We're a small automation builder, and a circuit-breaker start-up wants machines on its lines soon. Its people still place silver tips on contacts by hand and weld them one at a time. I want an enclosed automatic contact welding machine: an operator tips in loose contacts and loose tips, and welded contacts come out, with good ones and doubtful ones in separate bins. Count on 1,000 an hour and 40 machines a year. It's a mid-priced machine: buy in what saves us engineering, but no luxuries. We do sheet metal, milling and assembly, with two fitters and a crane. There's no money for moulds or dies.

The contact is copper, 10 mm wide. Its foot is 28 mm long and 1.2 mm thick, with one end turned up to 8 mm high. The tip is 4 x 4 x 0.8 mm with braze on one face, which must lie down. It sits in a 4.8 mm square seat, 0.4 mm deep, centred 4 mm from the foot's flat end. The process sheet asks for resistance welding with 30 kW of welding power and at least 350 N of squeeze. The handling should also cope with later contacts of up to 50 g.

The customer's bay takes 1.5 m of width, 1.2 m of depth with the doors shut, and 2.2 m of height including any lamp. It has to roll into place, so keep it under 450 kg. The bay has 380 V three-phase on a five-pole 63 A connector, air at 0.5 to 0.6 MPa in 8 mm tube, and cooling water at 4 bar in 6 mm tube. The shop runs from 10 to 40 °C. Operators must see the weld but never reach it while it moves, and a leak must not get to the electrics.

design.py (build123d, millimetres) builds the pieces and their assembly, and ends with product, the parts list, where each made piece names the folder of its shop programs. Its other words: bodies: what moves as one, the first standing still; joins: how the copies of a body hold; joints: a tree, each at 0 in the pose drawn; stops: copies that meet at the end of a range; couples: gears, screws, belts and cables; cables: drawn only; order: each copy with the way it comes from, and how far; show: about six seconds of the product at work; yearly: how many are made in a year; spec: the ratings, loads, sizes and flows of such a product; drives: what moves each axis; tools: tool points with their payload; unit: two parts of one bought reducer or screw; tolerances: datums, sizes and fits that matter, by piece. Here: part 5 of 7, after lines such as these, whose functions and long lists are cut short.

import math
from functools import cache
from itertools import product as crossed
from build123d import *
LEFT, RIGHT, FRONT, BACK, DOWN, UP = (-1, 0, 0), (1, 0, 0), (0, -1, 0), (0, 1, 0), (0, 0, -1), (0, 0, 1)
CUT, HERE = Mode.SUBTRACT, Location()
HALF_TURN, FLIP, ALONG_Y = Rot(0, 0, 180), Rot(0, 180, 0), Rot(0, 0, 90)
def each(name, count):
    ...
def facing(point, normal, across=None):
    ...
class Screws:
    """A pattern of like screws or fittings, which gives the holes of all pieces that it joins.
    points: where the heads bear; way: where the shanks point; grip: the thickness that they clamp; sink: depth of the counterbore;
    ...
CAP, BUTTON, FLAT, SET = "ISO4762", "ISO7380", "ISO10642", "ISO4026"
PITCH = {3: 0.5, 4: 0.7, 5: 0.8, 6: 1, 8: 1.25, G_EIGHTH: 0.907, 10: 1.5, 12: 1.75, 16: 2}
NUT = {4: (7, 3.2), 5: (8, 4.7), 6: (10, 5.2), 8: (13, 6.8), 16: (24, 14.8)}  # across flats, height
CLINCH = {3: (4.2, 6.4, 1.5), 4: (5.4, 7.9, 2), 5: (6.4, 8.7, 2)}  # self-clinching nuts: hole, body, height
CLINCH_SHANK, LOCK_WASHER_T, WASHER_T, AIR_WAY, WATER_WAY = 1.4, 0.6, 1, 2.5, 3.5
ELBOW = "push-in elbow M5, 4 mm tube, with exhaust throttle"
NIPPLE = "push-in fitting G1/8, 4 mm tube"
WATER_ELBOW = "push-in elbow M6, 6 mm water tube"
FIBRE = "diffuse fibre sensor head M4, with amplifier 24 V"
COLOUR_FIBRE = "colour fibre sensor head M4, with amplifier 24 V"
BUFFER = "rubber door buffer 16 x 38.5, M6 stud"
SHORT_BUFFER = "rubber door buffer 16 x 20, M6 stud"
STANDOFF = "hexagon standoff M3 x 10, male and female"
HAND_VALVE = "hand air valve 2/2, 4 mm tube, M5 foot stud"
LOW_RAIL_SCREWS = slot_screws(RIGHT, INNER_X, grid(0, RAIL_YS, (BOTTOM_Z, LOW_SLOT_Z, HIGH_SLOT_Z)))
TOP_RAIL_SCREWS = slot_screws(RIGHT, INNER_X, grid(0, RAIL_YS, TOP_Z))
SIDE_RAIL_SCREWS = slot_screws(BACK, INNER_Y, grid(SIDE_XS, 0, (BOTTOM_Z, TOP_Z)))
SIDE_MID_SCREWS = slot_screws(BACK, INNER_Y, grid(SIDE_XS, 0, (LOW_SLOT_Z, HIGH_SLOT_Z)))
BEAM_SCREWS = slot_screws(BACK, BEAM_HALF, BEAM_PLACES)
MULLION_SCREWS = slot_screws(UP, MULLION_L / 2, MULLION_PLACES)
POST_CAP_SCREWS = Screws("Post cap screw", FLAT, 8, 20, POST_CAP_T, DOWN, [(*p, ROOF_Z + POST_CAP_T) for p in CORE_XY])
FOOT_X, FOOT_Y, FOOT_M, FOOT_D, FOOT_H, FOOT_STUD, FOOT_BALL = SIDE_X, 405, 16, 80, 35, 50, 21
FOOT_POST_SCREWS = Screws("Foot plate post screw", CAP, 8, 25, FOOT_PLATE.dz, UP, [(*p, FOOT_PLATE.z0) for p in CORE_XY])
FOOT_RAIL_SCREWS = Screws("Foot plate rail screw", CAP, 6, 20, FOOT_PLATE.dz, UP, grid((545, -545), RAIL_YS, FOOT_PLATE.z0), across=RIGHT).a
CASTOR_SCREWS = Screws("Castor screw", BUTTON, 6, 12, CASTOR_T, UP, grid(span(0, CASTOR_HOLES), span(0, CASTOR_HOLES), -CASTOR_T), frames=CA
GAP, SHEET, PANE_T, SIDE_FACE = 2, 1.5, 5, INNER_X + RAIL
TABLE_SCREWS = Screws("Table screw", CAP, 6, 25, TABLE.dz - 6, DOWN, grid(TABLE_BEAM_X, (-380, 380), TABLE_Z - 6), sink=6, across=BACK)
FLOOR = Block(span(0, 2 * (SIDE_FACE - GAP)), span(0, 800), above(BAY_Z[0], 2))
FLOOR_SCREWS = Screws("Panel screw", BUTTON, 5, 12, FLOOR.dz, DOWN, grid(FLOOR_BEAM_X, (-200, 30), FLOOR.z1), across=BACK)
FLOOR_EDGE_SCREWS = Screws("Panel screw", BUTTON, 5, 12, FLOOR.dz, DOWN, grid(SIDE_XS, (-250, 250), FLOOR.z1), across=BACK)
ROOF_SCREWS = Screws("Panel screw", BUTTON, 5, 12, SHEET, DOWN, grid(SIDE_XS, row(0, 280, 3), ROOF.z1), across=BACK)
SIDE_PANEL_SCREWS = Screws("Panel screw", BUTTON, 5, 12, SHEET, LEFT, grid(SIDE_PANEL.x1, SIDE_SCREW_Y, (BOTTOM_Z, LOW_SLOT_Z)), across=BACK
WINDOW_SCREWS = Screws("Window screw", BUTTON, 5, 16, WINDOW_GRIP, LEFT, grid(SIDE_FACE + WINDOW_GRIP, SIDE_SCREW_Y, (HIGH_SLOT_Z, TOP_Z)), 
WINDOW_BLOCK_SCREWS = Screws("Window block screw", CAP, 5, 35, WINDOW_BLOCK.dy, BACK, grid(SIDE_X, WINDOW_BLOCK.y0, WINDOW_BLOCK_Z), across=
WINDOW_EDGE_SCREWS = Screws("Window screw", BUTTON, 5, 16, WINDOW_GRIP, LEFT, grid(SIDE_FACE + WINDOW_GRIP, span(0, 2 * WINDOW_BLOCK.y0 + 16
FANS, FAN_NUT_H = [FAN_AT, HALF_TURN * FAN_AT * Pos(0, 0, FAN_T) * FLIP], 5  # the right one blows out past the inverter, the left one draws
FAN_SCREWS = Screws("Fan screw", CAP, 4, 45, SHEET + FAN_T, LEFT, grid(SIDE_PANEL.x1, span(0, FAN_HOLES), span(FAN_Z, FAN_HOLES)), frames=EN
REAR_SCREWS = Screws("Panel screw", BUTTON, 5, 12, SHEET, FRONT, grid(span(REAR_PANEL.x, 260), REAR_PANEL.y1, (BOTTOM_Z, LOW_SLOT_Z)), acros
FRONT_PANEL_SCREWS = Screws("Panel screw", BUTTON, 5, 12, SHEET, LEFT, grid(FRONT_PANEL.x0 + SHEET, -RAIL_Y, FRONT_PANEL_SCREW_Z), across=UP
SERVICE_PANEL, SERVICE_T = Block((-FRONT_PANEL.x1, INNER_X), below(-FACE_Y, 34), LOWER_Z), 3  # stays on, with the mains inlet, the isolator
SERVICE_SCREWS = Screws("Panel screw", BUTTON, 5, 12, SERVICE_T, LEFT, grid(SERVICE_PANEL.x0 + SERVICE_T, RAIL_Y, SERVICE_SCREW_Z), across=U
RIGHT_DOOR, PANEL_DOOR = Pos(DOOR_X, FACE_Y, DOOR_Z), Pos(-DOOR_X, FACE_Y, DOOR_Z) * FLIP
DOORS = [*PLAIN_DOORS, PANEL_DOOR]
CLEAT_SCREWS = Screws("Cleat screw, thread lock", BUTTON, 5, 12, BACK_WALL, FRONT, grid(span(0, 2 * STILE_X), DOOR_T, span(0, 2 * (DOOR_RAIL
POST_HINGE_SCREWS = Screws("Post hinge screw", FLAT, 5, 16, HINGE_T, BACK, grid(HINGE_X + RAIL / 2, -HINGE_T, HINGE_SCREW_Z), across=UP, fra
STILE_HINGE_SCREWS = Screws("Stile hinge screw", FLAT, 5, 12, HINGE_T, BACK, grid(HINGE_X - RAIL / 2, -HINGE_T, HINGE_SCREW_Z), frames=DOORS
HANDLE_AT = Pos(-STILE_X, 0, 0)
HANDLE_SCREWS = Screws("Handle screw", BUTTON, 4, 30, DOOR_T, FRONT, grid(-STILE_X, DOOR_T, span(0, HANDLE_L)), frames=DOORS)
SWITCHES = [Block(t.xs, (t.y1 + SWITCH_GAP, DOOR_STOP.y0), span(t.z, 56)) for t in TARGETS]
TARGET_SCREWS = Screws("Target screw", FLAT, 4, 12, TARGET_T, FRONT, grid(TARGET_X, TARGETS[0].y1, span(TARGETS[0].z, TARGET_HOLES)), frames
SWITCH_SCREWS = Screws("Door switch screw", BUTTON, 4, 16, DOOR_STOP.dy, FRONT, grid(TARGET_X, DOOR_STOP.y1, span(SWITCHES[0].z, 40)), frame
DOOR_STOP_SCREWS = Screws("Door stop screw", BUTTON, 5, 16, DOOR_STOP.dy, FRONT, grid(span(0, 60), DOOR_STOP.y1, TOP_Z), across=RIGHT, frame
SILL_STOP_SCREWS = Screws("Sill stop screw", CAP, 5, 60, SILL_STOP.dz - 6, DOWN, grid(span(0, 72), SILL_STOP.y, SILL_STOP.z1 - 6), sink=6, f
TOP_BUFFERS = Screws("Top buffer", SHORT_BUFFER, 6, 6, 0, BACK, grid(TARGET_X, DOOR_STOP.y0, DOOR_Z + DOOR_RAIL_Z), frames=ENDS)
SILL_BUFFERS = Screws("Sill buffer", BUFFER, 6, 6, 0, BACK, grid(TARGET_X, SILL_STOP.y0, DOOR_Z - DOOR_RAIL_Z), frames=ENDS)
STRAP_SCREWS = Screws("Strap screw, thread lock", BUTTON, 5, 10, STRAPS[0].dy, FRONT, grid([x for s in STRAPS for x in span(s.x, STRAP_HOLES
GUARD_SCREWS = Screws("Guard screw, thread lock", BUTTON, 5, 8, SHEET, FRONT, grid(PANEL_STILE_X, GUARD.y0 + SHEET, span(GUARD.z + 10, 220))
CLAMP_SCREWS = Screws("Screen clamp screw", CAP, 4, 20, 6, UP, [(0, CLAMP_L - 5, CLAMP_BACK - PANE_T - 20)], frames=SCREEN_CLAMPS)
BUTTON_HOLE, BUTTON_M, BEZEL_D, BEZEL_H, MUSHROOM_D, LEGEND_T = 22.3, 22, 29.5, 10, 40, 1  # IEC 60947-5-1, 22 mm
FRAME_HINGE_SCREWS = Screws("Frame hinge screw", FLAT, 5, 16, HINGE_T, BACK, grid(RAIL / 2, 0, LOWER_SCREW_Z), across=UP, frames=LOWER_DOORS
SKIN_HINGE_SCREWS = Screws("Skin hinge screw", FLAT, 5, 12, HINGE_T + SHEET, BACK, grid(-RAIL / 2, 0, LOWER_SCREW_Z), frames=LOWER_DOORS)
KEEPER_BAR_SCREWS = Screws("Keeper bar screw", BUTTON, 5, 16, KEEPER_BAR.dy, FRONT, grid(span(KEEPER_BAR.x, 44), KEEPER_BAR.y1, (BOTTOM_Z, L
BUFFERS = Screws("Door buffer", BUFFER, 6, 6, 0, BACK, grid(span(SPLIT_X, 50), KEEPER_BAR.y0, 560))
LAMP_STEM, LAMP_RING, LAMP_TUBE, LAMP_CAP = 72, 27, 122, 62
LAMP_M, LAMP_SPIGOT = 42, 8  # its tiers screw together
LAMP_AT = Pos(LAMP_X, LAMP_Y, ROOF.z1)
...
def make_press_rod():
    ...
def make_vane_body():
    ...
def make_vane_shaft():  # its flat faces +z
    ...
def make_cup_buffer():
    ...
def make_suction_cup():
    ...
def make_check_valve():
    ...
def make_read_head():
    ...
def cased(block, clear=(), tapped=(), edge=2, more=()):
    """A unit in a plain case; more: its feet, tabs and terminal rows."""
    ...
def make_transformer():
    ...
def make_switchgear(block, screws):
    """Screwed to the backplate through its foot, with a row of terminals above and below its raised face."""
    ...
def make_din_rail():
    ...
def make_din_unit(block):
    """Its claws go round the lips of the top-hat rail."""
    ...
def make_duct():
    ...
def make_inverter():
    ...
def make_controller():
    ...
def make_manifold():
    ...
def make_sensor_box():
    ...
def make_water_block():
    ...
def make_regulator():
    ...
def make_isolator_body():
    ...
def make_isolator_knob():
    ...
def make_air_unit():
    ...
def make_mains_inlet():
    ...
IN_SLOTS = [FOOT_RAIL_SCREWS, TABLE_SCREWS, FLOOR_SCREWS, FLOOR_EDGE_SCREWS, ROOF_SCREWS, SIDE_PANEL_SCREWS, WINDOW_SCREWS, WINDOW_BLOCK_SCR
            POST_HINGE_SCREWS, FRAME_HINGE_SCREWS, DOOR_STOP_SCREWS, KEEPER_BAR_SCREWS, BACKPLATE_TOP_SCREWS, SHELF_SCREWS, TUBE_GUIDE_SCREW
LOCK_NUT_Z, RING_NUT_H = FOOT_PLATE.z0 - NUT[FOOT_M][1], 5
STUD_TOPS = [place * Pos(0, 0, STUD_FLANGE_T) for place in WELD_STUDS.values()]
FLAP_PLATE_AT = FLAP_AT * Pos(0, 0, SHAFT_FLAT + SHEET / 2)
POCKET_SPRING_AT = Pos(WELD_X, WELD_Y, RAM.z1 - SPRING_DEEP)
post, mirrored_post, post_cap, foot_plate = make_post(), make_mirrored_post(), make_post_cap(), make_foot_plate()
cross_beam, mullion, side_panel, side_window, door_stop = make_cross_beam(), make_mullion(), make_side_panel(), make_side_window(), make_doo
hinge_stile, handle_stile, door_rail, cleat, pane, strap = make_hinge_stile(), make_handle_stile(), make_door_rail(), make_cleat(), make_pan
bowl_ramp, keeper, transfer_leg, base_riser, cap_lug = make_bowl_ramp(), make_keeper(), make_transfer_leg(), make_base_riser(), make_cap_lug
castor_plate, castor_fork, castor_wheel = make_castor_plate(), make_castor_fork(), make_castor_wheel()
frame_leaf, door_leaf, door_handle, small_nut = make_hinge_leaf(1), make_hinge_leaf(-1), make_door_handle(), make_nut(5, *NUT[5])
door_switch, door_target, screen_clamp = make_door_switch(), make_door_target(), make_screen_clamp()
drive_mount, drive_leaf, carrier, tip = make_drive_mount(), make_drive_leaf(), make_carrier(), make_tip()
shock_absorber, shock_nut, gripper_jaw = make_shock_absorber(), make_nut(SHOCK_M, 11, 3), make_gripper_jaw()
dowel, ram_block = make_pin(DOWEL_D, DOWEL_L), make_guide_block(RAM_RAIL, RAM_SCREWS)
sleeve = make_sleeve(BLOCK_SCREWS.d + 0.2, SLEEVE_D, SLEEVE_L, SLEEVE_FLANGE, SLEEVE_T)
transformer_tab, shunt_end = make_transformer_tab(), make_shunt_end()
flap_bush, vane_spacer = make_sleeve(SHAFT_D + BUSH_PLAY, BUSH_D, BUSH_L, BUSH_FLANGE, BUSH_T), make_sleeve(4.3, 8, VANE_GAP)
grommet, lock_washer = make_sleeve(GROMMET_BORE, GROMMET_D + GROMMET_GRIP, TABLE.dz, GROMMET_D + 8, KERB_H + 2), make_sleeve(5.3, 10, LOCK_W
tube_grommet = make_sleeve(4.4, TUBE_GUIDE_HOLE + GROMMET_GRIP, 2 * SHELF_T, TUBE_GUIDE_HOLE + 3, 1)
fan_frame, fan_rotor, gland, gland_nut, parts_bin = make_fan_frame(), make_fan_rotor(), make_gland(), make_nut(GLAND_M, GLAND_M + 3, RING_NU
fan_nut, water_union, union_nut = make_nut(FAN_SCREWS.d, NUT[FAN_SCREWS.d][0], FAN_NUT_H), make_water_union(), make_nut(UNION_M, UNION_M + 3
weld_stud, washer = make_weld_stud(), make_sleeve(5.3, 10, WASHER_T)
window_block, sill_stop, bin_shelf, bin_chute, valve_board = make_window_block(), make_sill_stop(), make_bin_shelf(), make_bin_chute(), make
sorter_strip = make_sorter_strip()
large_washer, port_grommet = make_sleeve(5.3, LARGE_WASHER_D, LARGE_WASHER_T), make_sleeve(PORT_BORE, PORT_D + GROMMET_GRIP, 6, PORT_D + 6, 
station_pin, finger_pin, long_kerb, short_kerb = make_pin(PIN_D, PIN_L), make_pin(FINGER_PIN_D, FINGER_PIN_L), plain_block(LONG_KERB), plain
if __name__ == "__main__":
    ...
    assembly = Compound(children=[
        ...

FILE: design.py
        *[Pos(PICK_X - k * QUEUE_PITCH, TRACK_Y, TRACK_Z) * carrier for k in range(1, QUEUE + 1)],  # Queued carrier
        Pos(CARRIER_X, CARRIER_Y, WELD_Z) * carrier,  # Gripped carrier-1
        *[Pos(p) * tip for p in ((CARRIER_X, WELD_Y, WELD_Z + SEAT_Z), (PICK_X, NEST_Y, TIP_Z))],  # Silver tip
        ESCAPE_STAND.at * make_escapement_stand(),  # Escapement stand-1
        GUIDE.at * make_escapement_guide(),  # Escapement guide-1
        SLIDE.at * make_escapement_slide(),  # Escapement slide-1
        *[place * keeper for place in KEEPERS],  # Keeper
        SENSOR_BLOCK.at * make_sensor_block(),  # Sensor block-1
        NEST.at * make_tip_nest(),  # Tip nest-1
        PUSHER_AT * make_pusher_body(),  # Escapement cylinder-1
        PUSHER_AT * make_pusher_rod(),  # Escapement rod-1
        PUSHER_AT * Pos(0, 0, ROD_OUT - NUT[PUSHER_ROD][1]) * make_nut(PUSHER_ROD, *NUT[PUSHER_ROD]),  # Rod lock nut-1
        TIP_DRIVE_AT * make_tip_drive(),  # Tip feeder drive-1
        TIP_BOWL_AT * make_tip_bowl(),  # Tip bowl-1
        TIP_CHUTE.at * make_tip_chute(),  # Tip chute-1
        CHUTE_COVER.at * make_chute_cover(),  # Chute cover-1
        TIP_STAND.at * make_tip_stand(),  # Tip stand-1
        CHECK_AT * FACE_BRACKET.at * make_face_bracket(),  # Face bracket-1
        *[place * Pos(0, 0, -PIN_L / 2) * station_pin for place in TABLE_PINS + GUIDE_PINS],  # Station dowel
        REACH_AT * make_slide_body(SMALL_SLIDE, REACH_L, REACH_STROKE, REACH_AT, REACH_SCREWS, REACH_PORTS),  # Reach slide-1
        REACH_AT * make_slide_table(SMALL_SLIDE, REACH_L, REACH_STROKE, REACH_AT, ADAPTER_SCREWS),  # Reach table-1
        ADAPTER.at * make_tip_adapter(),  # Tip adapter-1
        DIP_AT * make_slide_body(SMALL_SLIDE, DIP_L, DIP_STROKE, DIP_AT, DIP_SCREWS, DIP_PORTS),  # Dip slide-1
        DIP_AT * make_slide_table(SMALL_SLIDE, DIP_L, DIP_STROKE, DIP_AT, ARM_SCREWS),  # Dip table-1
        ARM.at * make_suction_arm(),  # Suction arm-1
        CUP_AT * make_cup_buffer(),  # Cup buffer-1
        CUP_AT * make_suction_cup(),  # Suction cup-1
        *[place * transfer_leg for place in LEGS],  # Transfer leg
        BEAM.at * make_transfer_beam(),  # Transfer beam-1
        MINI_RAIL_AT * make_guide_rail(MINI_RAIL),  # Transfer rail-1
        RUNNER_AT * make_guide_block(MINI_RAIL, RUNNER_SCREWS),  # Transfer block-1
        SPINDLE_AT * make_ball_screw(),  # Transfer ball screw-1
        SPINDLE_AT * Pos(0, 0, -LEG.dx) * FLIP * make_nut(SPINDLE_M, NUT[SPINDLE_M][0], SPINDLE_NUT_H),  # Ball screw lock nut-1
        SERVO.at * make_servo(),  # Transfer motor-1
        SERVO_BRACKET.at * make_motor_bracket(),  # Motor bracket-1
        BUFFER_PLATE.at * make_buffer_plate(),  # Buffer plate-1
        *[place * shock_absorber for place in SHOCKS],  # Shock absorber
        *[place * shock_nut for place in SHOCK_NUTS],  # Shock absorber nut
        CARRIAGE.at * make_carriage(),  # Carriage-1
        DOG.at * make_stop_dog(),  # Stop dog-1
        LIFT_POST.at * make_lift_post(),  # Lift post-1
        LIFT_PLATE.at * make_lift_plate(),  # Lift plate-1
        LIFT_AT * make_slide_body(LIFT_SLIDE, LIFT_L, LIFT_STROKE, LIFT_AT, LIFT_SCREWS, LIFT_PORTS, adjusted=(-1,)),  # Lift slide-1
        LIFT_AT * make_slide_table(LIFT_SLIDE, LIFT_L, LIFT_STROKE, LIFT_AT, BRACKET_SCREWS),  # Lift table-1
        BRACKET.at * make_gripper_bracket(),  # Gripper bracket-1
        GRIPPER.at * make_gripper_body(),  # Gripper-1
        JAW.at * gripper_jaw,  # Rear jaw-1
        OTHER_JAW * JAW.at * gripper_jaw,  # Front jaw-1
        FINGER.at * make_rear_finger(),  # Rear finger-1
        FRONT_FINGER_AT * make_front_finger(),  # Front finger-1
        *[place * Pos(0, 0, -FINGER_PIN_L / 2) * finger_pin for place in FINGER_PINS],  # Finger dowel
        *[block.at * base_riser for block in BASE_RISERS],  # Base riser
        *[place * Pos(0, 0, -DOWEL_L / 2) * dowel for place in DOWELS],  # Dowel
        BASE.at * make_head_base(),  # Head base-1
        BASE_COVER.at * make_base_cover(),  # Base cover-1
        PULL_AT * make_pull(),  # Pull-1
        COLUMN[0].at * make_front_cheek(),  # Front cheek-1
        COLUMN[1].at * make_rear_cheek(),  # Rear cheek-1
        RIB.at * make_column_rib(),  # Column rib-1
        COLUMN_TIE.at * make_column_tie(),  # Column tie-1
        RAIL_PLATE.at * make_rail_plate(),  # Rail plate-1
        TOP_PLATE.at * make_top_plate(),  # Top plate-1
        *[block.at * cap_lug for block in LUGS],  # Cap lug
        HEAD_CAP_AT * make_head_cap(),  # Head cap-1
        RAM_COVER.at * make_ram_cover(),  # Ram cover-1
        RAM_RAIL_AT * make_guide_rail(RAM_RAIL),  # Ram rail-1
        *[place * ram_block for place in RAM_BLOCKS],  # Ram block
        RAM.at * make_ram(),  # Ram-1
        POCKET_SPRING_AT * make_follow_up_spring(),  # Follow-up spring-1
        Pos(WELD_X, WELD_Y, RAM.z1) * make_plunger(),  # Plunger-1
        RETAINER.at * make_retainer(),  # Retainer-1
        Pos(STOP_X, STOP_Y, RETAINER.z1) * make_nut(STOP_SCREW.d, *NUT[STOP_SCREW.d]),  # Stroke lock nut-1
        STOP_BLOCK.at * make_stop_block(),  # Stop block-1
        PRESS_AT * make_press_body(),  # Weld cylinder-1
        PRESS_AT * make_press_rod(),  # Weld cylinder rod-1
        CHECK_VALVE.at * make_check_valve(),  # Check valve-1
        SCALE.at * plain_block(SCALE),  # Magnetic scale-1
        READ_HEAD.at * make_read_head(),  # Ram encoder-1
        RAM_FOOT.at * make_ram_foot(),  # Ram foot-1
        INSULATOR.at * make_ram_insulator(),  # Ram insulator-1
        COPPER_BLOCK.at * make_copper_block(),  # Copper block-1
        *[place * Pos(0, 0, -SLEEVE_T) * FLIP * sleeve for place in BLOCK_SCREWS.places + LOWER_BAR_SCREWS.places],  # Insulating bush
        HOLDER_AT * make_upper_holder(),  # Upper holder-1
        HOLDER_AT * Pos(0, 0, HOLDER_H - (ORING_CORD - ORING_SQUEEZE) / 2) * make_o_ring(),  # O-ring-1
        HOLDER_AT * make_upper_clamp(),  # Upper clamp-1
        HOLDER_AT * make_upper_electrode(),  # Upper electrode-1
        LOWER_HOLDER.at * make_lower_holder(),  # Lower holder-1
        CLAMP.at * make_electrode_clamp(),  # Electrode clamp-1
        Pos(WELD_X, WELD_Y, CLAMP.z0) * make_pin(ELECTRODE_D, ANVIL_Z - CLAMP.z0),  # Lower electrode-1
        BAR_INSULATOR.at * make_bar_insulator(),  # Bar insulator-1
        LOWER_BAR.at * make_lower_busbar(),  # Lower busbar-1
        UPPER_BAR.at * make_upper_busbar(),  # Upper busbar-1
        *[block.at * shunt_end for block in SHUNT_ENDS],  # Shunt end
        TRANSFORMER.at * make_transformer(),  # Transformer-1
        *[block.at * transformer_tab for block in TABS],  # Transformer tab
        JET_ARM.at * make_jet_arm(),  # Jet arm-1
        DROP_TUBE.at * make_drop_tube(),  # Drop tube-1
        SORTER.at * make_sorter_housing(),  # Sorter housing-1
        *[block.at * sorter_strip for block in SORTER_STRIPS],  # Sorter strip
        *[place * flap_bush for place in BUSHES],  # Flap bush
        SHAFT_AT * make_flap_shaft(),  # Flap shaft-1

        FLAP_PLATE_AT * make_flap(),  # Flap-1
        VANE_AT * make_vane_body(),  # Flap actuator-1
        FLAP_AT * make_vane_shaft(),  # Flap actuator shaft-1
        *[place * Pos(0, 0, -VANE_SCREWS.grip) * vane_spacer for place in VANE_SCREWS.places],  # Actuator spacer
        *[place * bin_chute for place in CHUTES],  # Bin chute
        *[block.at * bin_shelf for block in BIN_SHELVES],  # Bin shelf
        *[place * parts_bin for place in BINS],  # Bin
        MAST.at * Rot(0, 90, 0) * make_mast(),  # Mast-1
        SHELF.at * make_controller_shelf(),  # Controller shelf-1
        CONTROLLER.at * make_controller(),  # Feeder controller-1
        TUBE_GUIDE.at * make_tube_guide(),  # Tube guide-1
        *[facing((*p, TUBE_GUIDE.z1), DOWN) * tube_grommet for p in GUIDE_HOLES],  # Tube grommet
        GAUGE_BRACKET.at * make_gauge_bracket(),  # Gauge bracket-1
        REGULATOR.at * make_regulator(),  # Ram regulator-1
        PRESSURE_SWITCH.at * cased(PRESSURE_SWITCH, clear=[PRESSURE_SCREWS]),  # Pressure switch-1
        MANIFOLD.at * make_manifold(),  # Valve manifold-1
        SENSOR_BOX.at * make_sensor_box(),  # Sensor box-1
        WATER_BLOCK.at * make_water_block(),  # Water manifold-1
        BACKPLATE.at * make_backplate(),  # Backplate-1
        BREAKER.at * make_switchgear(BREAKER, BREAKER_SCREWS),  # Main breaker-1
        CONTACTOR.at * make_switchgear(CONTACTOR, CONTACTOR_SCREWS),  # Contactor-1
        PLC.at * make_switchgear(PLC, PLC_SCREWS),  # PLC-1
        SUPPLY.at * cased(SUPPLY, tapped=[SUPPLY_SCREWS]),  # Power supply-1
        DUCT.at * make_duct(),  # Cable duct-1
        DIN_RAIL.at * make_din_rail(),  # DIN rail-1
        MCB.at * make_din_unit(MCB),  # Control breaker-1
        SAFETY_RELAY.at * make_din_unit(SAFETY_RELAY),  # Safety relay-1
        RELAYS.at * make_din_unit(RELAYS),  # Relay block-1
        TERMINALS.at * make_din_unit(TERMINALS),  # Terminal row-1
        *[place * valve_board for place in BOARDS],  # Valve board
        SERVO_DRIVER.at * make_switchgear(SERVO_DRIVER, DRIVER_SCREWS),  # Servo driver-1
        INVERTER.at * make_inverter(),  # Inverter-1
        ISOLATOR_AT * make_isolator_body(),  # Isolator-1
        ISOLATOR_AT * make_isolator_knob(),  # Isolator knob-1
        AIR_UNIT_AT * make_air_unit(),  # Air unit-1
        INLET_AT * make_mains_inlet(),  # Mains inlet-1
        *[place * gland for place in GLANDS],  # Gland
        *[place * Pos(0, 0, -SERVICE_T - RING_NUT_H) * gland_nut for place in GLANDS],  # Gland nut
        *[place * water_union for place in UNIONS],  # Water union
        *[place * Pos(0, 0, -PANE_T - RING_NUT_H) * union_nut for place in UNIONS],  # Union nut
        *[place * fan_frame for place in FANS],  # Fan
        *[place * fan_rotor for place in FANS],  # Fan rotor
        *[place * Pos(0, 0, -FAN_SCREWS.grip) * FLIP * fan_nut for place in FAN_SCREWS.places],  # Fan nut
        *hammer_nuts(5),  # M5 hammer nut
        *hammer_nuts(6),  # M6 hammer nut
        *clinch_nuts(FLOOR.dz, *FLOOR_CLINCHED),  # Floor clinch nut
        *clinch_nuts(SHEET, *PARTITION_CLINCHED),  # Partition clinch nut
        *clinch_nuts(BACKPLATE_T, *GEAR_CLINCHED),  # Switchgear clinch nut
        *clinch_nuts(BACKPLATE_T, STANDOFFS),  # Board clinch nut
        *clinch_nuts(BACKPLATE_T, EARTH_BAR_SCREWS),  # Earth clinch nut
        EARTH_BAR.at * plain_block(EARTH_BAR, clear=[EARTH_BAR_SCREWS]),  # Earth bar-1
        *[pattern.places[0] * Pos(0, 0, -LOCK_WASHER_T) * lock_washer for pattern in EARTH_SCREWS],  # Earth lock washer
        FRAME_EARTH_STUD.places[0] * Pos(0, 0, -FRAME_EARTH_STUD.grip) * large_washer,  # Slot washer-1
        *[place * weld_stud for place in WELD_STUDS.values()],  # Earth weld stud
        *[place * washer for place in STUD_TOPS],  # Stud washer
        *[place * Pos(0, 0, WASHER_T) * lock_washer for place in STUD_TOPS],  # Stud lock washer
        *[place * Pos(0, 0, WASHER_T + LOCK_WASHER_T) * small_nut for place in STUD_TOPS],  # Stud nut
        *copies(LOW_RAIL_SCREWS, TOP_RAIL_SCREWS, SIDE_RAIL_SCREWS, SIDE_MID_SCREWS, BEAM_SCREWS, MULLION_SCREWS),  # Frame screw
        *copies(POST_CAP_SCREWS),  # Post cap screw
        *copies(FOOT_POST_SCREWS),  # Foot plate post screw
        *copies(FOOT_RAIL_SCREWS),  # Foot plate rail screw
        *copies(CASTOR_SCREWS),  # Castor screw
        *copies(TABLE_SCREWS),  # Table screw
        *copies(FLOOR_SCREWS, FLOOR_EDGE_SCREWS, ROOF_SCREWS, SIDE_PANEL_SCREWS, REAR_SCREWS, FRONT_PANEL_SCREWS, SERVICE_SCREWS, PARTITION_BEAM_SCREWS, BACKPLATE_TOP_SCREWS),  # Panel screw
        *copies(WINDOW_SCREWS, WINDOW_EDGE_SCREWS),  # Window screw
        *copies(WINDOW_BLOCK_SCREWS),  # Window block screw
        *copies(FAN_SCREWS),  # Fan screw
        *copies(PARTITION_FOOT_SCREWS, PARTITION_TOP_SCREWS, BIN_BACK_SCREWS, BIN_FOOT_SCREWS, BACKPLATE_FOOT_SCREWS),  # Short panel screw
        *copies(CLEAT_SCREWS),  # Cleat screw, thread lock
        *copies(POST_HINGE_SCREWS),  # Post hinge screw
        *copies(STILE_HINGE_SCREWS),  # Stile hinge screw
        *copies(HANDLE_SCREWS),  # Handle screw
        *copies(TARGET_SCREWS),  # Target screw
        *copies(SWITCH_SCREWS),  # Door switch screw
        *copies(DOOR_STOP_SCREWS),  # Door stop screw
        *copies(SILL_STOP_SCREWS),  # Sill stop screw
        *copies(TOP_BUFFERS),  # Top buffer
        *copies(SILL_BUFFERS),  # Sill buffer
        *copies(STRAP_SCREWS),  # Strap screw, thread lock
        *copies(GUARD_SCREWS),  # Guard screw, thread lock
        *copies(CLAMP_SCREWS),  # Screen clamp screw
        *copies(FRAME_HINGE_SCREWS),  # Frame hinge screw
        *copies(SKIN_HINGE_SCREWS),  # Skin hinge screw
        *copies(KEEPER_BAR_SCREWS),  # Keeper bar screw
        *copies(BUFFERS),  # Door buffer
        *copies(LAMP_SCREWS),  # Lamp screw
        *copies(BOWL_SCREWS),  # Bowl screw, thread lock
        *copies(BOWL_JET, TIP_JET, VACUUM_PORT, JET_INLET),  # Air elbow
        *copies(BOWL_BOLT),  # Bowl bolt, thread lock
        *copies(DRIVE_SCREWS),  # Bowl drive screw, thread lock
        *copies(HOLD_DOWN_SCREWS),  # Hold-down screw, thread lock
        *copies(TRACK_SCREWS),  # Track screw, thread lock
        *copies(VIBRATOR_SCREWS),  # Vibrator screw, thread lock
        *copies(RISER_SCREWS),  # Riser screw
        *copies(TRACK_SENSOR),  # Track sensor
        *copies(KEEPER_SCREWS),  # Keeper screw
        *copies(SENSOR_SCREWS),  # Sensor block screw
        *copies(GUIDE_SCREWS),  # Guide screw
        *copies(NEST_SCREWS),  # Nest screw
        *copies(ESCAPE_STAND_SCREWS),  # Escapement stand screw
        *copies(POCKET_SENSORS),  # Pocket sensor
        *copies(PUSHER_PORTS, REACH_PORTS, DIP_PORTS, LIFT_PORTS, GRIPPER_PORTS, VANE_PORTS),  # Throttle elbow
        *copies(TIP_CHUTE_SCREWS),  # Tip chute screw, thread lock
        *copies(CHUTE_COVER_SCREWS),  # Chute cover screw, thread lock
        *copies(TIP_DRIVE_SCREWS),  # Tip feeder screw, thread lock
        *copies(FACE_BRACKET_SCREWS),  # Face bracket screw, thread lock
        *copies(FACE_SENSOR),  # Tip face sensor
        *copies(TIP_STAND_SCREWS),  # Tip stand screw
        *copies(REACH_SCREWS),  # Reach slide screw
        *copies(ADAPTER_SCREWS),  # Adapter screw
        *copies(DIP_SCREWS),  # Dip slide screw
        *copies(ARM_SCREWS),  # Suction arm screw, thread lock
        *copies(LEG_SCREWS),  # Leg screw
        *copies(TRANSFER_BEAM_SCREWS),  # Transfer beam screw
        *copies(SERVO_SCREWS),  # Transfer motor screw
        *copies(MINI_RAIL_SCREWS),  # Transfer rail screw
        *copies(RUNNER_SCREWS),  # Runner screw
        *copies(SERVO_BRACKET_SCREWS),  # Motor bracket screw
        *copies(BUFFER_PLATE_SCREWS),  # Buffer plate screw
        *copies(DOG_SCREWS),  # Dog screw
        *copies(LIFT_POST_SCREWS),  # Lift post screw
        *copies(LIFT_PLATE_SCREWS),  # Lift plate screw
        *copies(LIFT_SCREWS),  # Lift slide screw
        *copies(BRACKET_SCREWS),  # Gripper bracket screw
        *copies(GRIPPER_SCREWS),  # Gripper screw
        *copies(FINGER_SCREWS),  # Finger screw, thread lock
        *copies(STOP_SCREW),  # Stroke screw
        *copies(BASE_BOLTS),  # Head bolt
        *copies(BASE_COVER_SCREWS),  # Base cover screw
        *copies(PULL_SCREWS),  # Pull screw
        *copies(COLUMN_SCREWS),  # Column screw
        *copies(RIB_SCREWS, TIE_SCREWS),  # Rib screw
        *copies(RAIL_PLATE_SCREWS),  # Rail plate screw
        *copies(TOP_PLATE_SCREWS),  # Top plate screw
        *copies(LUG_SCREWS),  # Cap lug screw
        *copies(HEAD_CAP_SCREWS),  # Head cap screw
        *copies(RAM_COVER_SCREWS),  # Ram cover screw
        *copies(RAM_RAIL_SCREWS),  # Ram rail screw
        *copies(RAM_SCREWS),  # Ram screw
        *copies(RETAINER_SCREWS),  # Retainer screw
        *copies(STOP_BLOCK_SCREWS),  # Stop block screw
        *copies(RAM_FOOT_SCREWS),  # Ram foot screw
        *copies(BLOCK_SCREWS),  # Copper block screw
        *copies(HOLDER_SCREWS),  # Holder screw
        *copies(UPPER_CLAMP_SCREWS),  # Upper clamp screw
        *copies(PRESS_SCREWS),  # Weld cylinder screw
        *copies(CHECK_VALVE_SCREWS),  # Check valve screw
        *copies(READ_HEAD_SCREWS),  # Read head screw
        *copies(PRESS_PORTS),  # Weld cylinder fitting
        *copies(HOLDER_INLET),  # Holder water elbow
        *copies(HOLDER_OUTLET),  # Holder water fitting
        *copies(TRANSFORMER_SCREWS),  # Transformer screw
        *copies(TAB_SCREWS),  # Busbar screw
        *copies(LOWER_BAR_SCREWS),  # Lower bar screw
        *copies(LOWER_HOLDER_SCREWS),  # Lower holder screw
        *copies(ELECTRODE_CLAMP_SCREWS),  # Electrode clamp screw
        *copies(TOP_SHUNT_SCREWS),  # Upper shunt screw
        *copies(LOW_SHUNT_SCREWS),  # Lower shunt screw
        *copies(LOWER_WATER),  # Lower holder fitting

        *copies(LOWER_WATER_ELBOW),  # Lower holder elbow
        *copies(JET_ARM_SCREWS),  # Jet arm screw
        *copies(JET_PORT),  # Air jet
        *copies(SORTER_SCREWS),  # Sorter screw
        *copies(FLAP_SCREWS),  # Flap screw, thread lock
        *copies(SHAFT_SCREW),  # Flap shaft screw, thread lock
        *copies(VANE_SCREWS),  # Flap actuator screw
        *copies(MAST_SCREWS),  # Mast screw
        *copies(SHELF_SCREWS),  # Shelf screw
        *copies(CONTROLLER_SCREWS),  # Controller screw
        *copies(JET_VALVE),  # Bowl jet valve
        *copies(TUBE_GUIDE_SCREWS),  # Tube guide screw
        *copies(GAUGE_BRACKET_SCREWS),  # Gauge bracket screw
        *copies(REGULATOR_SCREWS),  # Regulator screw
        *copies(PRESSURE_SCREWS),  # Pressure switch screw
        *copies(MANIFOLD_SCREWS),  # Manifold screw
        *copies(SENSOR_BOX_SCREWS),  # Sensor box screw
        *copies(WATER_BLOCK_SCREWS),  # Water manifold screw
        *copies(BREAKER_SCREWS, CONTACTOR_SCREWS, PLC_SCREWS, DRIVER_SCREWS),  # Switchgear screw
        *copies(SUPPLY_SCREWS),  # Supply screw
        *copies(DUCT_SCREWS),  # Duct screw
        *copies(DIN_SCREWS),  # DIN rail screw
        *copies(STANDOFFS),  # Board standoff
        *copies(BOARD_SCREWS),  # Board screw
        *copies(INVERTER_SCREWS),  # Inverter screw
        *copies(EARTH_BAR_SCREWS),  # Earth bar screw
        *copies(TABLE_EARTH_STUD),  # Table earth stud
        *copies(FLOOR_EARTH_STUD),  # Floor earth stud
        *copies(FRAME_EARTH_STUD),  # Frame earth stud
        *copies(ISOLATOR_SCREWS),  # Isolator screw
        *copies(AIR_UNIT_SCREWS),  # Air unit screw
        *copies(INLET_SCREWS),  # Inlet screw
    ])


# ======== The product
def made(material, finish, *names, **more):
    return {name: {"folder": name.lower().replace(" ", "_").replace("-", "_"), "material": material, "finish": finish, **more} for name in names}


def unit(sold_as, material, *parts, **more):
    """A bought unit; each of its parts is (name, finish, grams, threads ...)."""
    return {name: {"bought": sold_as, "material": material, "finish": finish, "grams": grams, **({"threads": sum(threads, [])} if threads else {}), **more} for name, finish, grams, *threads in parts}


def thread(male, d, z0, z1, pitch=None):
    return [{"male": male, "d": d, "pitch": pitch or PITCH[d], "from": [0, 0, z0], "to": [0, 0, z1]}]


def tier(male, z):
    return thread(male, LAMP_M, z, z + LAMP_SPIGOT, 1.5)


def tapped(at, pattern, picks=slice(None), through=None):
    """The threads that a pattern of screws finds in the unit that stands at `at`."""
    ends = [[list((at.inverse() * place * Pos(0, 0, -z)).position) for z in (pattern.grip, pattern.grip + through if through else pattern.length + 0.5)] for place in pattern.local[picks]]
    return [{"male": False, "d": pattern.d, "pitch": PITCH[pattern.d], "from": a, "to": b} for a, b in ends]


def fastener(pattern):
    if pattern.kind in (CAP, BUTTON, FLAT, SET):
        return {pattern.name: {"bought": f"{pattern.kind} M{pattern.d}x{pattern.length}"}}
    material, finish, grams = FITTINGS.get(pattern.kind, ("brass", "nickel", 6))
    socket = thread(False, pattern.d, STANDOFF_L - 6, STANDOFF_L) if pattern.kind == STANDOFF else []
    return unit(pattern.kind, material, (pattern.name, finish, grams, thread(True, pattern.d, 0, -pattern.length), socket))


FITTINGS = {BUFFER: ("rubber", "black rubber", 15), SHORT_BUFFER: ("rubber", "black rubber", 8), HAND_VALVE: ("PBT", "#c23a22 plastic", 25), ELBOW: ("PBT", "dark grey plastic", 5), WATER_ELBOW: ("PBT", "dark grey plastic", 7),
            NIPPLE: ("brass", "nickel", 13), STANDOFF: ("brass", "brass", 2), FIBRE: ("brass", "nickel", 2), COLOUR_FIBRE: ("brass", "nickel", 2)}
ANODISED, PANEL_GREY, BLUE, BLACK, WHITE, LIGHT_GREY, DARK_GREY = "aluminium", "#b4bcbc paint", "#1f62b4 paint", "black plastic", "white plastic", "light grey plastic", "dark grey plastic"
STEEL, ZINC, STAINLESS, BOWL_BLUE, BOWL_GREEN = "steel", "zinc steel", "stainless steel", "#1d5f86 paint", "#1f7a64 paint"
FIRST_TWO = slice(2)

PIECES = {
    **made("aluminium 6063-T6", ANODISED, "Post", "Mirrored post", "Bottom rail", "Mid rail", "Top rail", "Side rail", "Side mid rail", "Cross beam", "Mullion", "Mast",
           "Hinge stile", "Handle stile", "Panel hinge stile", "Panel handle stile", "Door rail", "Cross bar"),
    **made("aluminium 6061-T6", ANODISED, "Table", "Cleat", "Track riser", "Escapement stand", "Sensor block", "Tip stand", "Tip adapter", "Suction arm", "Transfer leg", "Transfer beam", "Carriage",
           "Lift post", "Lift plate", "Gripper bracket", "Column rib", "Rail plate", "Top plate", "Cap lug", "Ram", "Ram foot", "Jet arm", "Motor bracket", "Buffer plate", "Column tie", "Window block", "Sill stop"),
    **made("aluminium 5052-H32", ANODISED, "Strap", "Panel guard", "Face bracket"),
    **made("aluminium 5052-H32", "#aeb2ae paint", "Operator panel"),
    **made("acetal (POM)", DARK_GREY, "Post cap"),
    **made("PC", "clear", "Pane", "Short pane", "Side window", "Union window"),
    **made("steel DC01", PANEL_GREY, "Roof", "Side panel", "Rear panel", "Service panel", "Front panel", "Latch door", "Lip door"),
    **made("galvanised steel DX51D", ZINC, "Floor", "Backplate", "Partition", "Partition top", "Bin shelf"),
    **made("mild steel S235", ZINC, "Foot plate", "Door stop", "Keeper bar", "Gauge bracket", "Controller shelf", "Tube guide"),
    **made("mild steel S235", BLUE, "Head base", "Base riser", "Base cover"),
    **made("mild steel S235", "nickel", "Front cheek", "Rear cheek", "Retainer"),
    **made("steel C45", "blackened steel", "Stop dog", "Stop block", "Plunger"),
    **made("tool steel O1", STEEL, "Track", "Escapement slide"),
    **made("phosphor bronze", "bronze", "Escapement guide"),
    **made("stainless steel 304", STAINLESS, "Bowl hub", "Bowl outlet", "Hold-down", "Keeper", "Tip nest", "Tip chute", "Chute cover", "Head cap", "Ram cover", "Drop tube", "Sorter housing", "Flap shaft", "Flap",
           "Bin chute", "Sorter strip", "Outlet cover", "Rear finger", "Front finger"),
    **made("stainless steel 304", BOWL_BLUE, "Bowl pan", "Bowl rim", inside=BOWL_GREEN),
    **made("stainless steel 304", BOWL_GREEN, "Bowl wall", "Bowl ramp", "Sorting ramp", "Tail rail", "Bowl lead-in", "Bowl wiper", "Bowl cone"),
    **made("spring steel", STEEL, "Follow-up spring"),
    **made("copper", "copper", "Copper block", "Upper holder", "Upper clamp", "Lower holder", "Electrode clamp", "Lower busbar", "Upper busbar"),
    **made("phenolic laminate", "#8a5a2b plastic", "Ram insulator", "Bar insulator"),
    **made("FR4", "green plastic", "Valve board"),
    **unit("levelling foot M16 x 50, base 80, swivelling", "steel", ("Foot stud", ZINC, 150, thread(True, FOOT_M, FOOT_H, FOOT_H + FOOT_STUD)), ("Foot base", BLACK, 110)),
    **unit("swivel castor 50 x 26, plate 72 x 72, 150 kg", "steel", ("Castor plate", ZINC, 90), ("Castor fork", "blackened steel", 110), ("Castor wheel", "#1c5fa8 plastic", 60)),
    **unit("rubber cable grommet 50 for 20 mm plate, with 12 mm collar", "rubber", ("Grommet", "black rubber", 27)),
    **unit("rubber cable grommet 40 x 34", "rubber", ("Partition grommet", "black rubber", 4.5)),
    **unit("self-adhesive sealing strip 8 x 10, cut to 1136", "rubber EPDM", ("Long kerb", "black rubber", 105)),
    **unit("self-adhesive sealing strip 8 x 10, cut to 800", "rubber EPDM", ("Short kerb", "black rubber", 74)),
    **unit("rubber grommet for a 12 mm hole, 12 x 8, 1.5 mm panel", "rubber", ("Roof grommet", "black rubber", 0.9), flexible=True),
    **unit("rubber grommet 7 for 4 mm tube", "rubber", ("Tube grommet", "black rubber", 0.3)),
    **unit("toothed lock washer DIN 6798 A 5.3", "steel", ("Earth lock washer", ZINC, 0.3), ("Stud lock washer", ZINC, 0.3)),
    **unit("weld stud M5 x 12, ISO 13918 PT, steel 4.8, copper plated", "mild steel S235", ("Earth weld stud", "copper", 1.9, thread(True, STUD_M, 2, STUD_L))),
    **unit("large washer M5, ISO 7093", "steel", ("Slot washer", ZINC, 1.2), ("Window washer", ZINC, 1.2)),
    **unit("earth bar, fourteen terminals 16 mm2", "brass", ("Earth bar", "brass", 100)),
    **unit("hexagon weld nut M5, stainless", "stainless steel 304", ("Bowl weld nut", STAINLESS, 1.3, thread(False, BOWL_JET.d, 0, NUT[BOWL_JET.d][1]))),
    **unit("profile hinge 60 x 48, 180 degrees", "aluminium", ("Frame leaf", ANODISED, 24), ("Door leaf", ANODISED, 18)),
    **unit("bow handle 80, M4", "aluminium", ("Door handle", ANODISED, 26, tapped(HANDLE_AT, HANDLE_SCREWS))),
    **unit("bridge handle 80, M5", "PA6-GF30", ("Pull", BLACK, 35, tapped(HERE, PULL_SCREWS))),
    **unit("coded magnetic safety switch 24 V, two channels, with holding magnet", "PBT", ("Door switch", LIGHT_GREY, 45, tapped(SWITCHES[0].at, SWITCH_SCREWS, FIRST_TWO))),
    **unit("coded magnet for the safety switch, 30 N", "PBT", ("Door magnet", LIGHT_GREY, 20)),
    **unit("quarter-turn cabinet latch with lock, 22 mm", "zinc", ("Latch housing", "chrome", 110, thread(True, BUTTON_M, 0, -20, 1.5)), ("Latch handle", "chrome", 60), ("Latch cam", ZINC, 22)),
    **unit("ring nut M22 x 1.5", "zinc", ("Latch nut", ZINC, 8, thread(False, BUTTON_M, 0, RING_NUT_H, 1.5)), ("Button ring nut", BLACK, 3, thread(False, BUTTON_M, 0, RING_NUT_H, 1.5))),
    **unit("touchscreen panel 10 inch, 24 V 10 W", "ABS", ("Touchscreen", "#2b2d30 plastic", 850), ("Display", "#16233f plastic", 110), ("Screen clamp", ZINC, 6, tapped(HERE, CLAMP_SCREWS, through=4))),
    **unit("legend plate 30 x 44 for 22 mm controls", "ABS", ("Legend plate", BLACK, 1)),
    **unit("22 mm control station set, 24 V 3 A: start button, key switch and emergency stop button with two contacts each", "PA6", ("Button barrel", "chrome", 20, thread(True, BUTTON_M, 0, -15, 1.5)),
           ("Contact block", DARK_GREY, 30), ("Start button", "#16a05a plastic", 5), ("Key switch", "chrome", 20), ("Emergency stop", "#c8202a plastic", 18)),
    **unit("LED signal lamp 50, 24 V 3 W, with buzzer", "PC", ("Lamp stem", WHITE, 110, tapped(LAMP_AT, LAMP_SCREWS), tier(True, LAMP_STEM)), ("Lamp ring", "#a6e34b plastic", 30, tier(False, 0), tier(True, LAMP_RING)),
           ("Lamp tube", "#55602a plastic", 70, tier(False, 0), tier(False, LAMP_TUBE - LAMP_SPIGOT)), ("Lamp cap", "#a6e34b plastic", 50, tier(True, -LAMP_SPIGOT))),
    **unit("electromagnetic bowl feeder drive 210, 220 V 200 W, 100 Hz", "cast iron", ("Bowl drive base", "dark grey paint", 6500), ("Bowl drive mount", "black rubber", 30, thread(False, DRIVE_SCREWS.d, 0, MOUNT_THREAD)),
           ("Bowl drive leaf pack", STEEL, 35), ("Bowl drive coil", "copper", 1300), ("Bowl drive cover", "#c3ccd4 paint", 680), ("Bowl drive top", ANODISED, 1500, tapped(BOWL_AT, BOWL_BOLT), tapped(BOWL_AT, BOWL_SCREWS))),
    **unit("electromagnetic linear feeder drive, 220 V 30 W, 100 Hz", "steel", ("Vibrator base", "light grey paint", 2300), ("Vibrator top", ANODISED, 85, tapped(VIBRATOR_BAR.at, TRACK_SCREWS))),
    **unit("electromagnetic bowl feeder 150 with stepped bowl, 220 V 40 W, 100 Hz", "aluminium", ("Tip feeder drive", "light grey paint", 4800, tapped(TIP_DRIVE_AT, TIP_DRIVE_SCREWS)),
           ("Tip bowl", "#2c8f96 paint", 620, tapped(TIP_BOWL_AT, TIP_CHUTE_SCREWS), tapped(IN_CHECK, FACE_BRACKET_SCREWS), tapped(IN_CHECK, TIP_JET))),
    **unit("fixed contact carrier, stamped, 10 x 28, with coined seat", "copper", ("Queued carrier", "copper", 3.7), ("Gripped carrier", "copper", 3.7), prop=True),
    **unit("silver contact tip 4 x 4 x 0.8", "silver", ("Silver tip", "silver", 0.13), prop=True),  # silver alloy on a braze backing
    **unit("round air cylinder ISO 6432, bore 10, stroke 20, two reed switches", "stainless steel", ("Escapement cylinder", STAINLESS, 38, thread(True, PUSHER_NOSE, 0, 12, PUSHER_PITCH), tapped(PUSHER_AT, PUSHER_PORTS)),
           ("Escapement rod", "chrome", 12, thread(True, PUSHER_ROD, ROD_OUT - PUSHER_ROD, ROD_OUT + ROD_THREAD))),
    **unit("air cylinder with slide table, bore 10, stroke 75, ball guide, stroke adjusters at both ends, two reed switches", "aluminium", ("Reach slide", ANODISED, 210, tapped(REACH_AT, REACH_SCREWS), tapped(HERE, REACH_PORTS)), ("Reach table", ANODISED, 130, tapped(REACH_AT, ADAPTER_SCREWS))),
    **unit("air cylinder with slide table, bore 10, stroke 20, ball guide, stroke adjusters at both ends, two reed switches", "aluminium", ("Dip slide", ANODISED, 85, tapped(DIP_AT, DIP_SCREWS), tapped(HERE, DIP_PORTS)), ("Dip table", ANODISED, 60, tapped(DIP_AT, ARM_SCREWS))),
    **unit("air cylinder with slide table, bore 16, stroke 30, ball guide, adjustable shock absorber at the top, two reed switches", "aluminium", ("Lift slide", ANODISED, 220, tapped(LIFT_AT, LIFT_SCREWS), tapped(HERE, LIFT_PORTS)), ("Lift table", ANODISED, 130, tapped(LIFT_AT, BRACKET_SCREWS))),
    **unit("vacuum suction cup 3.5 mm, NBR, on an M5 sprung stem that gives 3 mm", "brass", ("Cup buffer", "nickel", 5, thread(True, 5, 0, 5)), ("Suction cup", "nickel", 1)),
    **unit("miniature profile rail 15 x 230 with one long block", "steel", ("Transfer rail", STEEL, 240), ("Transfer block", STEEL, 92, tapped(RUNNER_AT, RUNNER_SCREWS))),
    **unit("linear servo actuator: hollow-shaft motor 42, 24 V 50 W, 0.18 N m, with absolute encoder, whose nut turns on a ball screw 10 x 10", "steel",
           ("Transfer ball screw", STEEL, 150, thread(True, SPINDLE_M, 2 - LEG.dx, -SPINDLE_STUD)), ("Transfer motor", "black paint", 520, tapped(SERVO.at, SERVO_SCREWS))),
    **unit("shock absorber M8 x 1, stroke 6, with its own end stop", "steel", ("Shock absorber", "blackened steel", 17, thread(True, SHOCK_M, 6, SHOCK_L, 1))),
    **unit("thin lock nut M8 x 1, 11 across flats", "steel", ("Shock absorber nut", ZINC, 1.3, thread(False, SHOCK_M, 0, 3, 1))),
    **unit("parallel gripper with air cylinder, bore 20, rack and pinion, 2 x 5 mm, ball guide for 3 N m a jaw, two reed switches", "aluminium", ("Gripper", ANODISED, 195, tapped(GRIPPER.at, GRIPPER_PORTS)),
           *((jaw, STEEL, 22, tapped(JAW.at, FINGER_SCREWS, through=5)) for jaw in ("Rear jaw", "Front jaw"))),
    **unit("profile rail 20 x 280 with two sealed, preloaded blocks", "steel", ("Ram rail", STEEL, 620), ("Ram block", STEEL, 300, tapped(RAM_BLOCKS[0], RAM_SCREWS, slice(0, 2)), tapped(RAM_BLOCKS[0], RAM_SCREWS, slice(4, 6)))),
    **unit("short-stroke air cylinder, bore 32, stroke 40, ports G1/8, low friction, two reed switches", "aluminium", ("Weld cylinder", ANODISED, 290, tapped(PRESS_AT, PRESS_SCREWS), tapped(PRESS_AT, PRESS_PORTS)),
           ("Weld cylinder rod", "chrome", 130, thread(False, PLUNGER_M, -PRESS_ROD_OUT, PLUNGER_STUD + 2 - PRESS_ROD_OUT))),
    **unit("pilot-operated check valve in one of two lines, with bleed button and exhaust throttles, 4 mm tube", "aluminium", ("Check valve", ANODISED, 115)),
    **unit("magnetic scale tape 10 x 80, self-adhesive", "stainless steel", ("Magnetic scale", BLACK, 5)),
    **unit("magnetic linear encoder head, 5 micron, 24 V", "aluminium", ("Ram encoder", DARK_GREY, 45)),
    **unit("insulating shoulder bush for M6, 8 x 10", "phenolic laminate", ("Insulating bush", "#8a5a2b plastic", 1)),
    **unit("tungsten electrode rod 10 x 42", "tungsten", ("Lower electrode", STEEL, 63)),
    **unit("tungsten electrode rod 10 x 38, ground to a 6 mm face", "tungsten", ("Upper electrode", "blackened steel", 55)),
    **unit("flexible copper shunt 400 mm2 with pressed ends", "copper", ("Shunt end", "copper", 150)),
    **unit("rectifying welding transformer 1 kHz, 30 kW, 15 kA, water-cooled, with current coil and thermostat", "steel", ("Transformer", "light grey paint", 29000, tapped(TRANSFORMER.at, TRANSFORMER_SCREWS)),
           ("Transformer tab", "copper", 235, tapped(TABS[0].at, TAB_SCREWS, FIRST_TWO))),
    **unit("welding inverter 380 V three-phase, 1 kHz, 30 kW, constant current, weld monitor with 24 V outputs, with fan", "steel", ("Inverter", "light grey paint", 22000)),
    **unit("flanged plain bush 12 x 14 x 9", "acetal (POM)", ("Flap bush", DARK_GREY, 1)),
    **unit("air vane actuator 90 degrees, 0.5 N m, two reed switches", "aluminium", ("Flap actuator", ANODISED, 130, tapped(HERE, VANE_PORTS)), ("Flap actuator shaft", STEEL, 12)),
    **unit("spacer sleeve 4.3 x 8 x 25", "aluminium", ("Actuator spacer", ANODISED, 4)),
    **unit("stacking bin 300 x 200 x 170", "PP", ("Bin", "#1f62b4 plastic", 500)),
    **unit("vibratory feeder controller, three channels with run inputs, 220 V 3 A", "aluminium", ("Feeder controller", "#8d9092 paint", 1100, tapped(CONTROLLER.at, CONTROLLER_SCREWS))),
    **unit("precision air regulator with gauge and back flow, 0.8 MPa", "aluminium", ("Ram regulator", ANODISED, 260)),
    **unit("digital pressure switch 24 V", "PBT", ("Pressure switch", WHITE, 60)),
    **unit("valve manifold, 24 V 1 W coils: six double-solenoid 5/2 valves, a 5/3 that vents at rest, a double 3/2, and a vacuum ejector with switch and release valve", "aluminium", ("Valve manifold", LIGHT_GREY, 1750)),
    **unit("sensor junction box, twelve double ports, 24 V", "PBT", ("Sensor box", DARK_GREY, 190)),
    **unit("water manifold with normally closed solenoid valve 24 V 5 W and flow switch, 6 mm tube", "aluminium", ("Water manifold", ANODISED, 340, tapped(WATER_BLOCK.at, WATER_BLOCK_SCREWS))),
    **unit("moulded-case circuit breaker, three poles, 380 V 63 A", "PA6", ("Main breaker", LIGHT_GREY, 900)),
    **unit("contactor, three poles, 380 V 65 A, coil 24 V", "PA6", ("Contactor", DARK_GREY, 1300)),
    **unit("PLC, 32 inputs, 32 transistor outputs, two of them for pulses, 24 V 15 W", "PC", ("PLC", LIGHT_GREY, 900)),
    **unit("servo driver 24 V, 3 A and 6 A peak, pulse input", "aluminium", ("Servo driver", DARK_GREY, 330)),
    **unit("enclosed power supply 220 V to 24 V 6.5 A, 150 W", "aluminium", ("Power supply", ANODISED, 480, tapped(SUPPLY.at, SUPPLY_SCREWS))),
    **unit("slotted cable duct 60 x 60", "PVC", ("Cable duct", LIGHT_GREY, 210)),
    **unit("top-hat rail 35 x 7.5, IEC 60715", "steel", ("DIN rail", ZINC, 95)),
    **unit("miniature circuit breaker, two poles, 220 V 6 A, with rail clip", "PA6", ("Control breaker", WHITE, 220)),
    **unit("safety relay, two channels, manual reset, 24 V, with rail clip", "PA6", ("Safety relay", "yellow plastic", 260)),
    **unit("three interface relays 24 V 8 A in sockets, with rail clip", "PA6", ("Relay block", "#1f62b4 plastic", 180)),
    **unit("twelve terminals 4 mm2, three of them earthing, with rail clip", "PA6", ("Terminal row", LIGHT_GREY, 130)),
    **unit("lockable main isolator switch, four poles, 380 V 63 A", "PA6", ("Isolator", DARK_GREY, 280, tapped(HERE, ISOLATOR_SCREWS)), ("Isolator knob", "#c8202a plastic", 45)),
    **unit("air filter regulator with gauge, lockable valve and 24 V soft-start and dump valve, 8 mm tube", "aluminium", ("Air unit", LIGHT_GREY, 650, tapped(HERE, AIR_UNIT_SCREWS))),
    **unit("panel-mounted mains inlet plug IEC 60309, five poles, 380 V 63 A", "PA6", ("Mains inlet", "#c8202a plastic", 520, tapped(HERE, INLET_SCREWS))),
    **unit("cable gland M16 x 1.5, cable 4.5 to 10 mm", "PA6", ("Gland", BLACK, 6, thread(True, GLAND_M, 0, -GLAND_THREAD, 1.5))),
    **unit("gland lock nut M16 x 1.5", "PA6", ("Gland nut", BLACK, 1, thread(False, GLAND_M, 0, RING_NUT_H, 1.5))),
    **unit("bulkhead push-in union M14 x 1, 6 mm water tube", "brass", ("Water union", "nickel", 32, thread(True, UNION_M, 0, -UNION_THREAD, 1))),
    **unit("lock nut M14 x 1", "brass", ("Union nut", "nickel", 4, thread(False, UNION_M, 0, RING_NUT_H, 1))),
    **unit("axial fan 120 x 120 x 38, 24 V 7 W, 185 m3/h", "PBT", ("Fan", BLACK, 200), ("Fan rotor", BLACK, 90)),
    **{name: {"bought": size} for name, size in (("Foot lock nut", "ISO4032 M16"), ("Skin hinge nut", "ISO4032 M5"), ("Stroke lock nut", "ISO4032 M8"), ("Rod lock nut", "ISO4032 M4"),
                                                 ("Fan nut", "ISO10511 M4"), ("Stud nut", "ISO4032 M5"), ("Stud washer", "ISO7089 M5"), ("Dowel", f"ISO2338 {DOWEL_D}x{DOWEL_L}"),
                                                 ("Station dowel", f"ISO2338 {PIN_D}x{PIN_L}"), ("Finger dowel", f"ISO2338 {FINGER_PIN_D}x{FINGER_PIN_L}"), ("Ball screw lock nut", f"ISO10511 M{SPINDLE_M}"))},
    "O-ring": {"bought": f"ORING {WATER_BORE}x{ORING_CORD}", "material": "rubber EPDM"},
}

for pattern in Screws.every:
    PIECES |= fastener(pattern)
for name, d, grams in (("Floor clinch nut", 5, 0.75), ("Partition clinch nut", 5, 0.75), ("Switchgear clinch nut", 4, 0.7), ("Board clinch nut", 3, 0.35), ("Earth clinch nut", 5, 0.75)):
    PIECES |= unit(f"self-clinching nut M{d}", "steel", (name, ZINC, grams, thread(False, d, -CLINCH[d][2], CLINCH_SHANK)))
for d in (5, 6):
    PIECES |= unit(f"hammer nut M{d} for slot 8", "steel", (f"M{d} hammer nut", ZINC, 4, thread(False, d, -4, 2.5)))


def one(*names):
    return [f"{name}-1" for name in names]


def some(name, *numbers):
    return [f"{name}-{k}" for k in numbers]


def all_of(*patterns):
    return [name for pattern in patterns for name in pattern.names]


def in_frame(pattern, k):
    """The indices of the screws that the pattern has in its k-th door, end or jaw."""
    return range(k * len(pattern.local), (k + 1) * len(pattern.local))


def names_in(k, *patterns):
    return [pattern.names[i] for pattern in patterns for i in in_frame(pattern, k)]


# Glazed doors, in the order of DOORS; each has the magnet of this number
GLAZED, MAGNETS, STEEL_DOORS = ("right door", "rear left door", "rear right door", "panel door"), (2, 4, 3, 1), ("latch door", "lip door")
PANEL_PARTS = [*one("Short pane", "Cross bar", "Operator panel", "Panel guard", "Touchscreen", "Display", "Start button", "Key switch", "Emergency stop"), *each("Strap", 2), *each("Screen clamp", 4),
               *[name for part in ("Legend plate", "Button barrel", "Button ring nut", "Contact block") for name in each(part, 3)], *all_of(STRAP_SCREWS, GUARD_SCREWS, CLAMP_SCREWS)]


def stiles(k):
    return one("Panel hinge stile", "Panel handle stile") if DOORS[k] is PANEL_DOOR else [f"Hinge stile-{k + 1}", f"Handle stile-{k + 1}"]


def pair(k, name):
    return some(name, 2 * k + 1, 2 * k + 2)


def magnet_screws(k):
    return [2 * MAGNETS[k] - 2, 2 * MAGNETS[k] - 1]


def glazed_door(k):
    glazing = PANEL_PARTS if DOORS[k] is PANEL_DOOR else [f"Pane-{k + 1}"]
    return [*stiles(k), *pair(k, "Door rail"), *each("Cleat", 16)[4 * k:4 * k + 4], *glazing, *pair(k, "Door leaf"), f"Door handle-{k + 1}", f"Door magnet-{MAGNETS[k]}",
            *names_in(k, CLEAT_SCREWS, STILE_HINGE_SCREWS, HANDLE_SCREWS), *(TARGET_SCREWS.names[i] for i in magnet_screws(k))]


def skin_nuts(k):
    return [f"Skin hinge nut-{i + 1}" for i in in_frame(SKIN_HINGE_SCREWS, k)]


def earth_point(panel):
    """The stud on this panel, its washers and its nut."""
    return [f"{name}-{list(WELD_STUDS).index(panel) + 1}" for name in ("Earth weld stud", "Stud washer", "Stud lock washer", "Stud nut")]


def hung_door(k, *parts):
    return [*one(*parts), *earth_point(f"{parts[0]}-1"), *pair(len(DOORS) + k, "Door leaf"), *names_in(k, SKIN_HINGE_SCREWS), *skin_nuts(k)]


RAMP_NAMES, QUEUE_NAMES, FORK_NAMES, WHEEL_NAMES = each("Bowl ramp", RAMPS - 1) + one("Sorting ramp"), each("Queued carrier", QUEUE), each("Castor fork", 4), each("Castor wheel", 4)
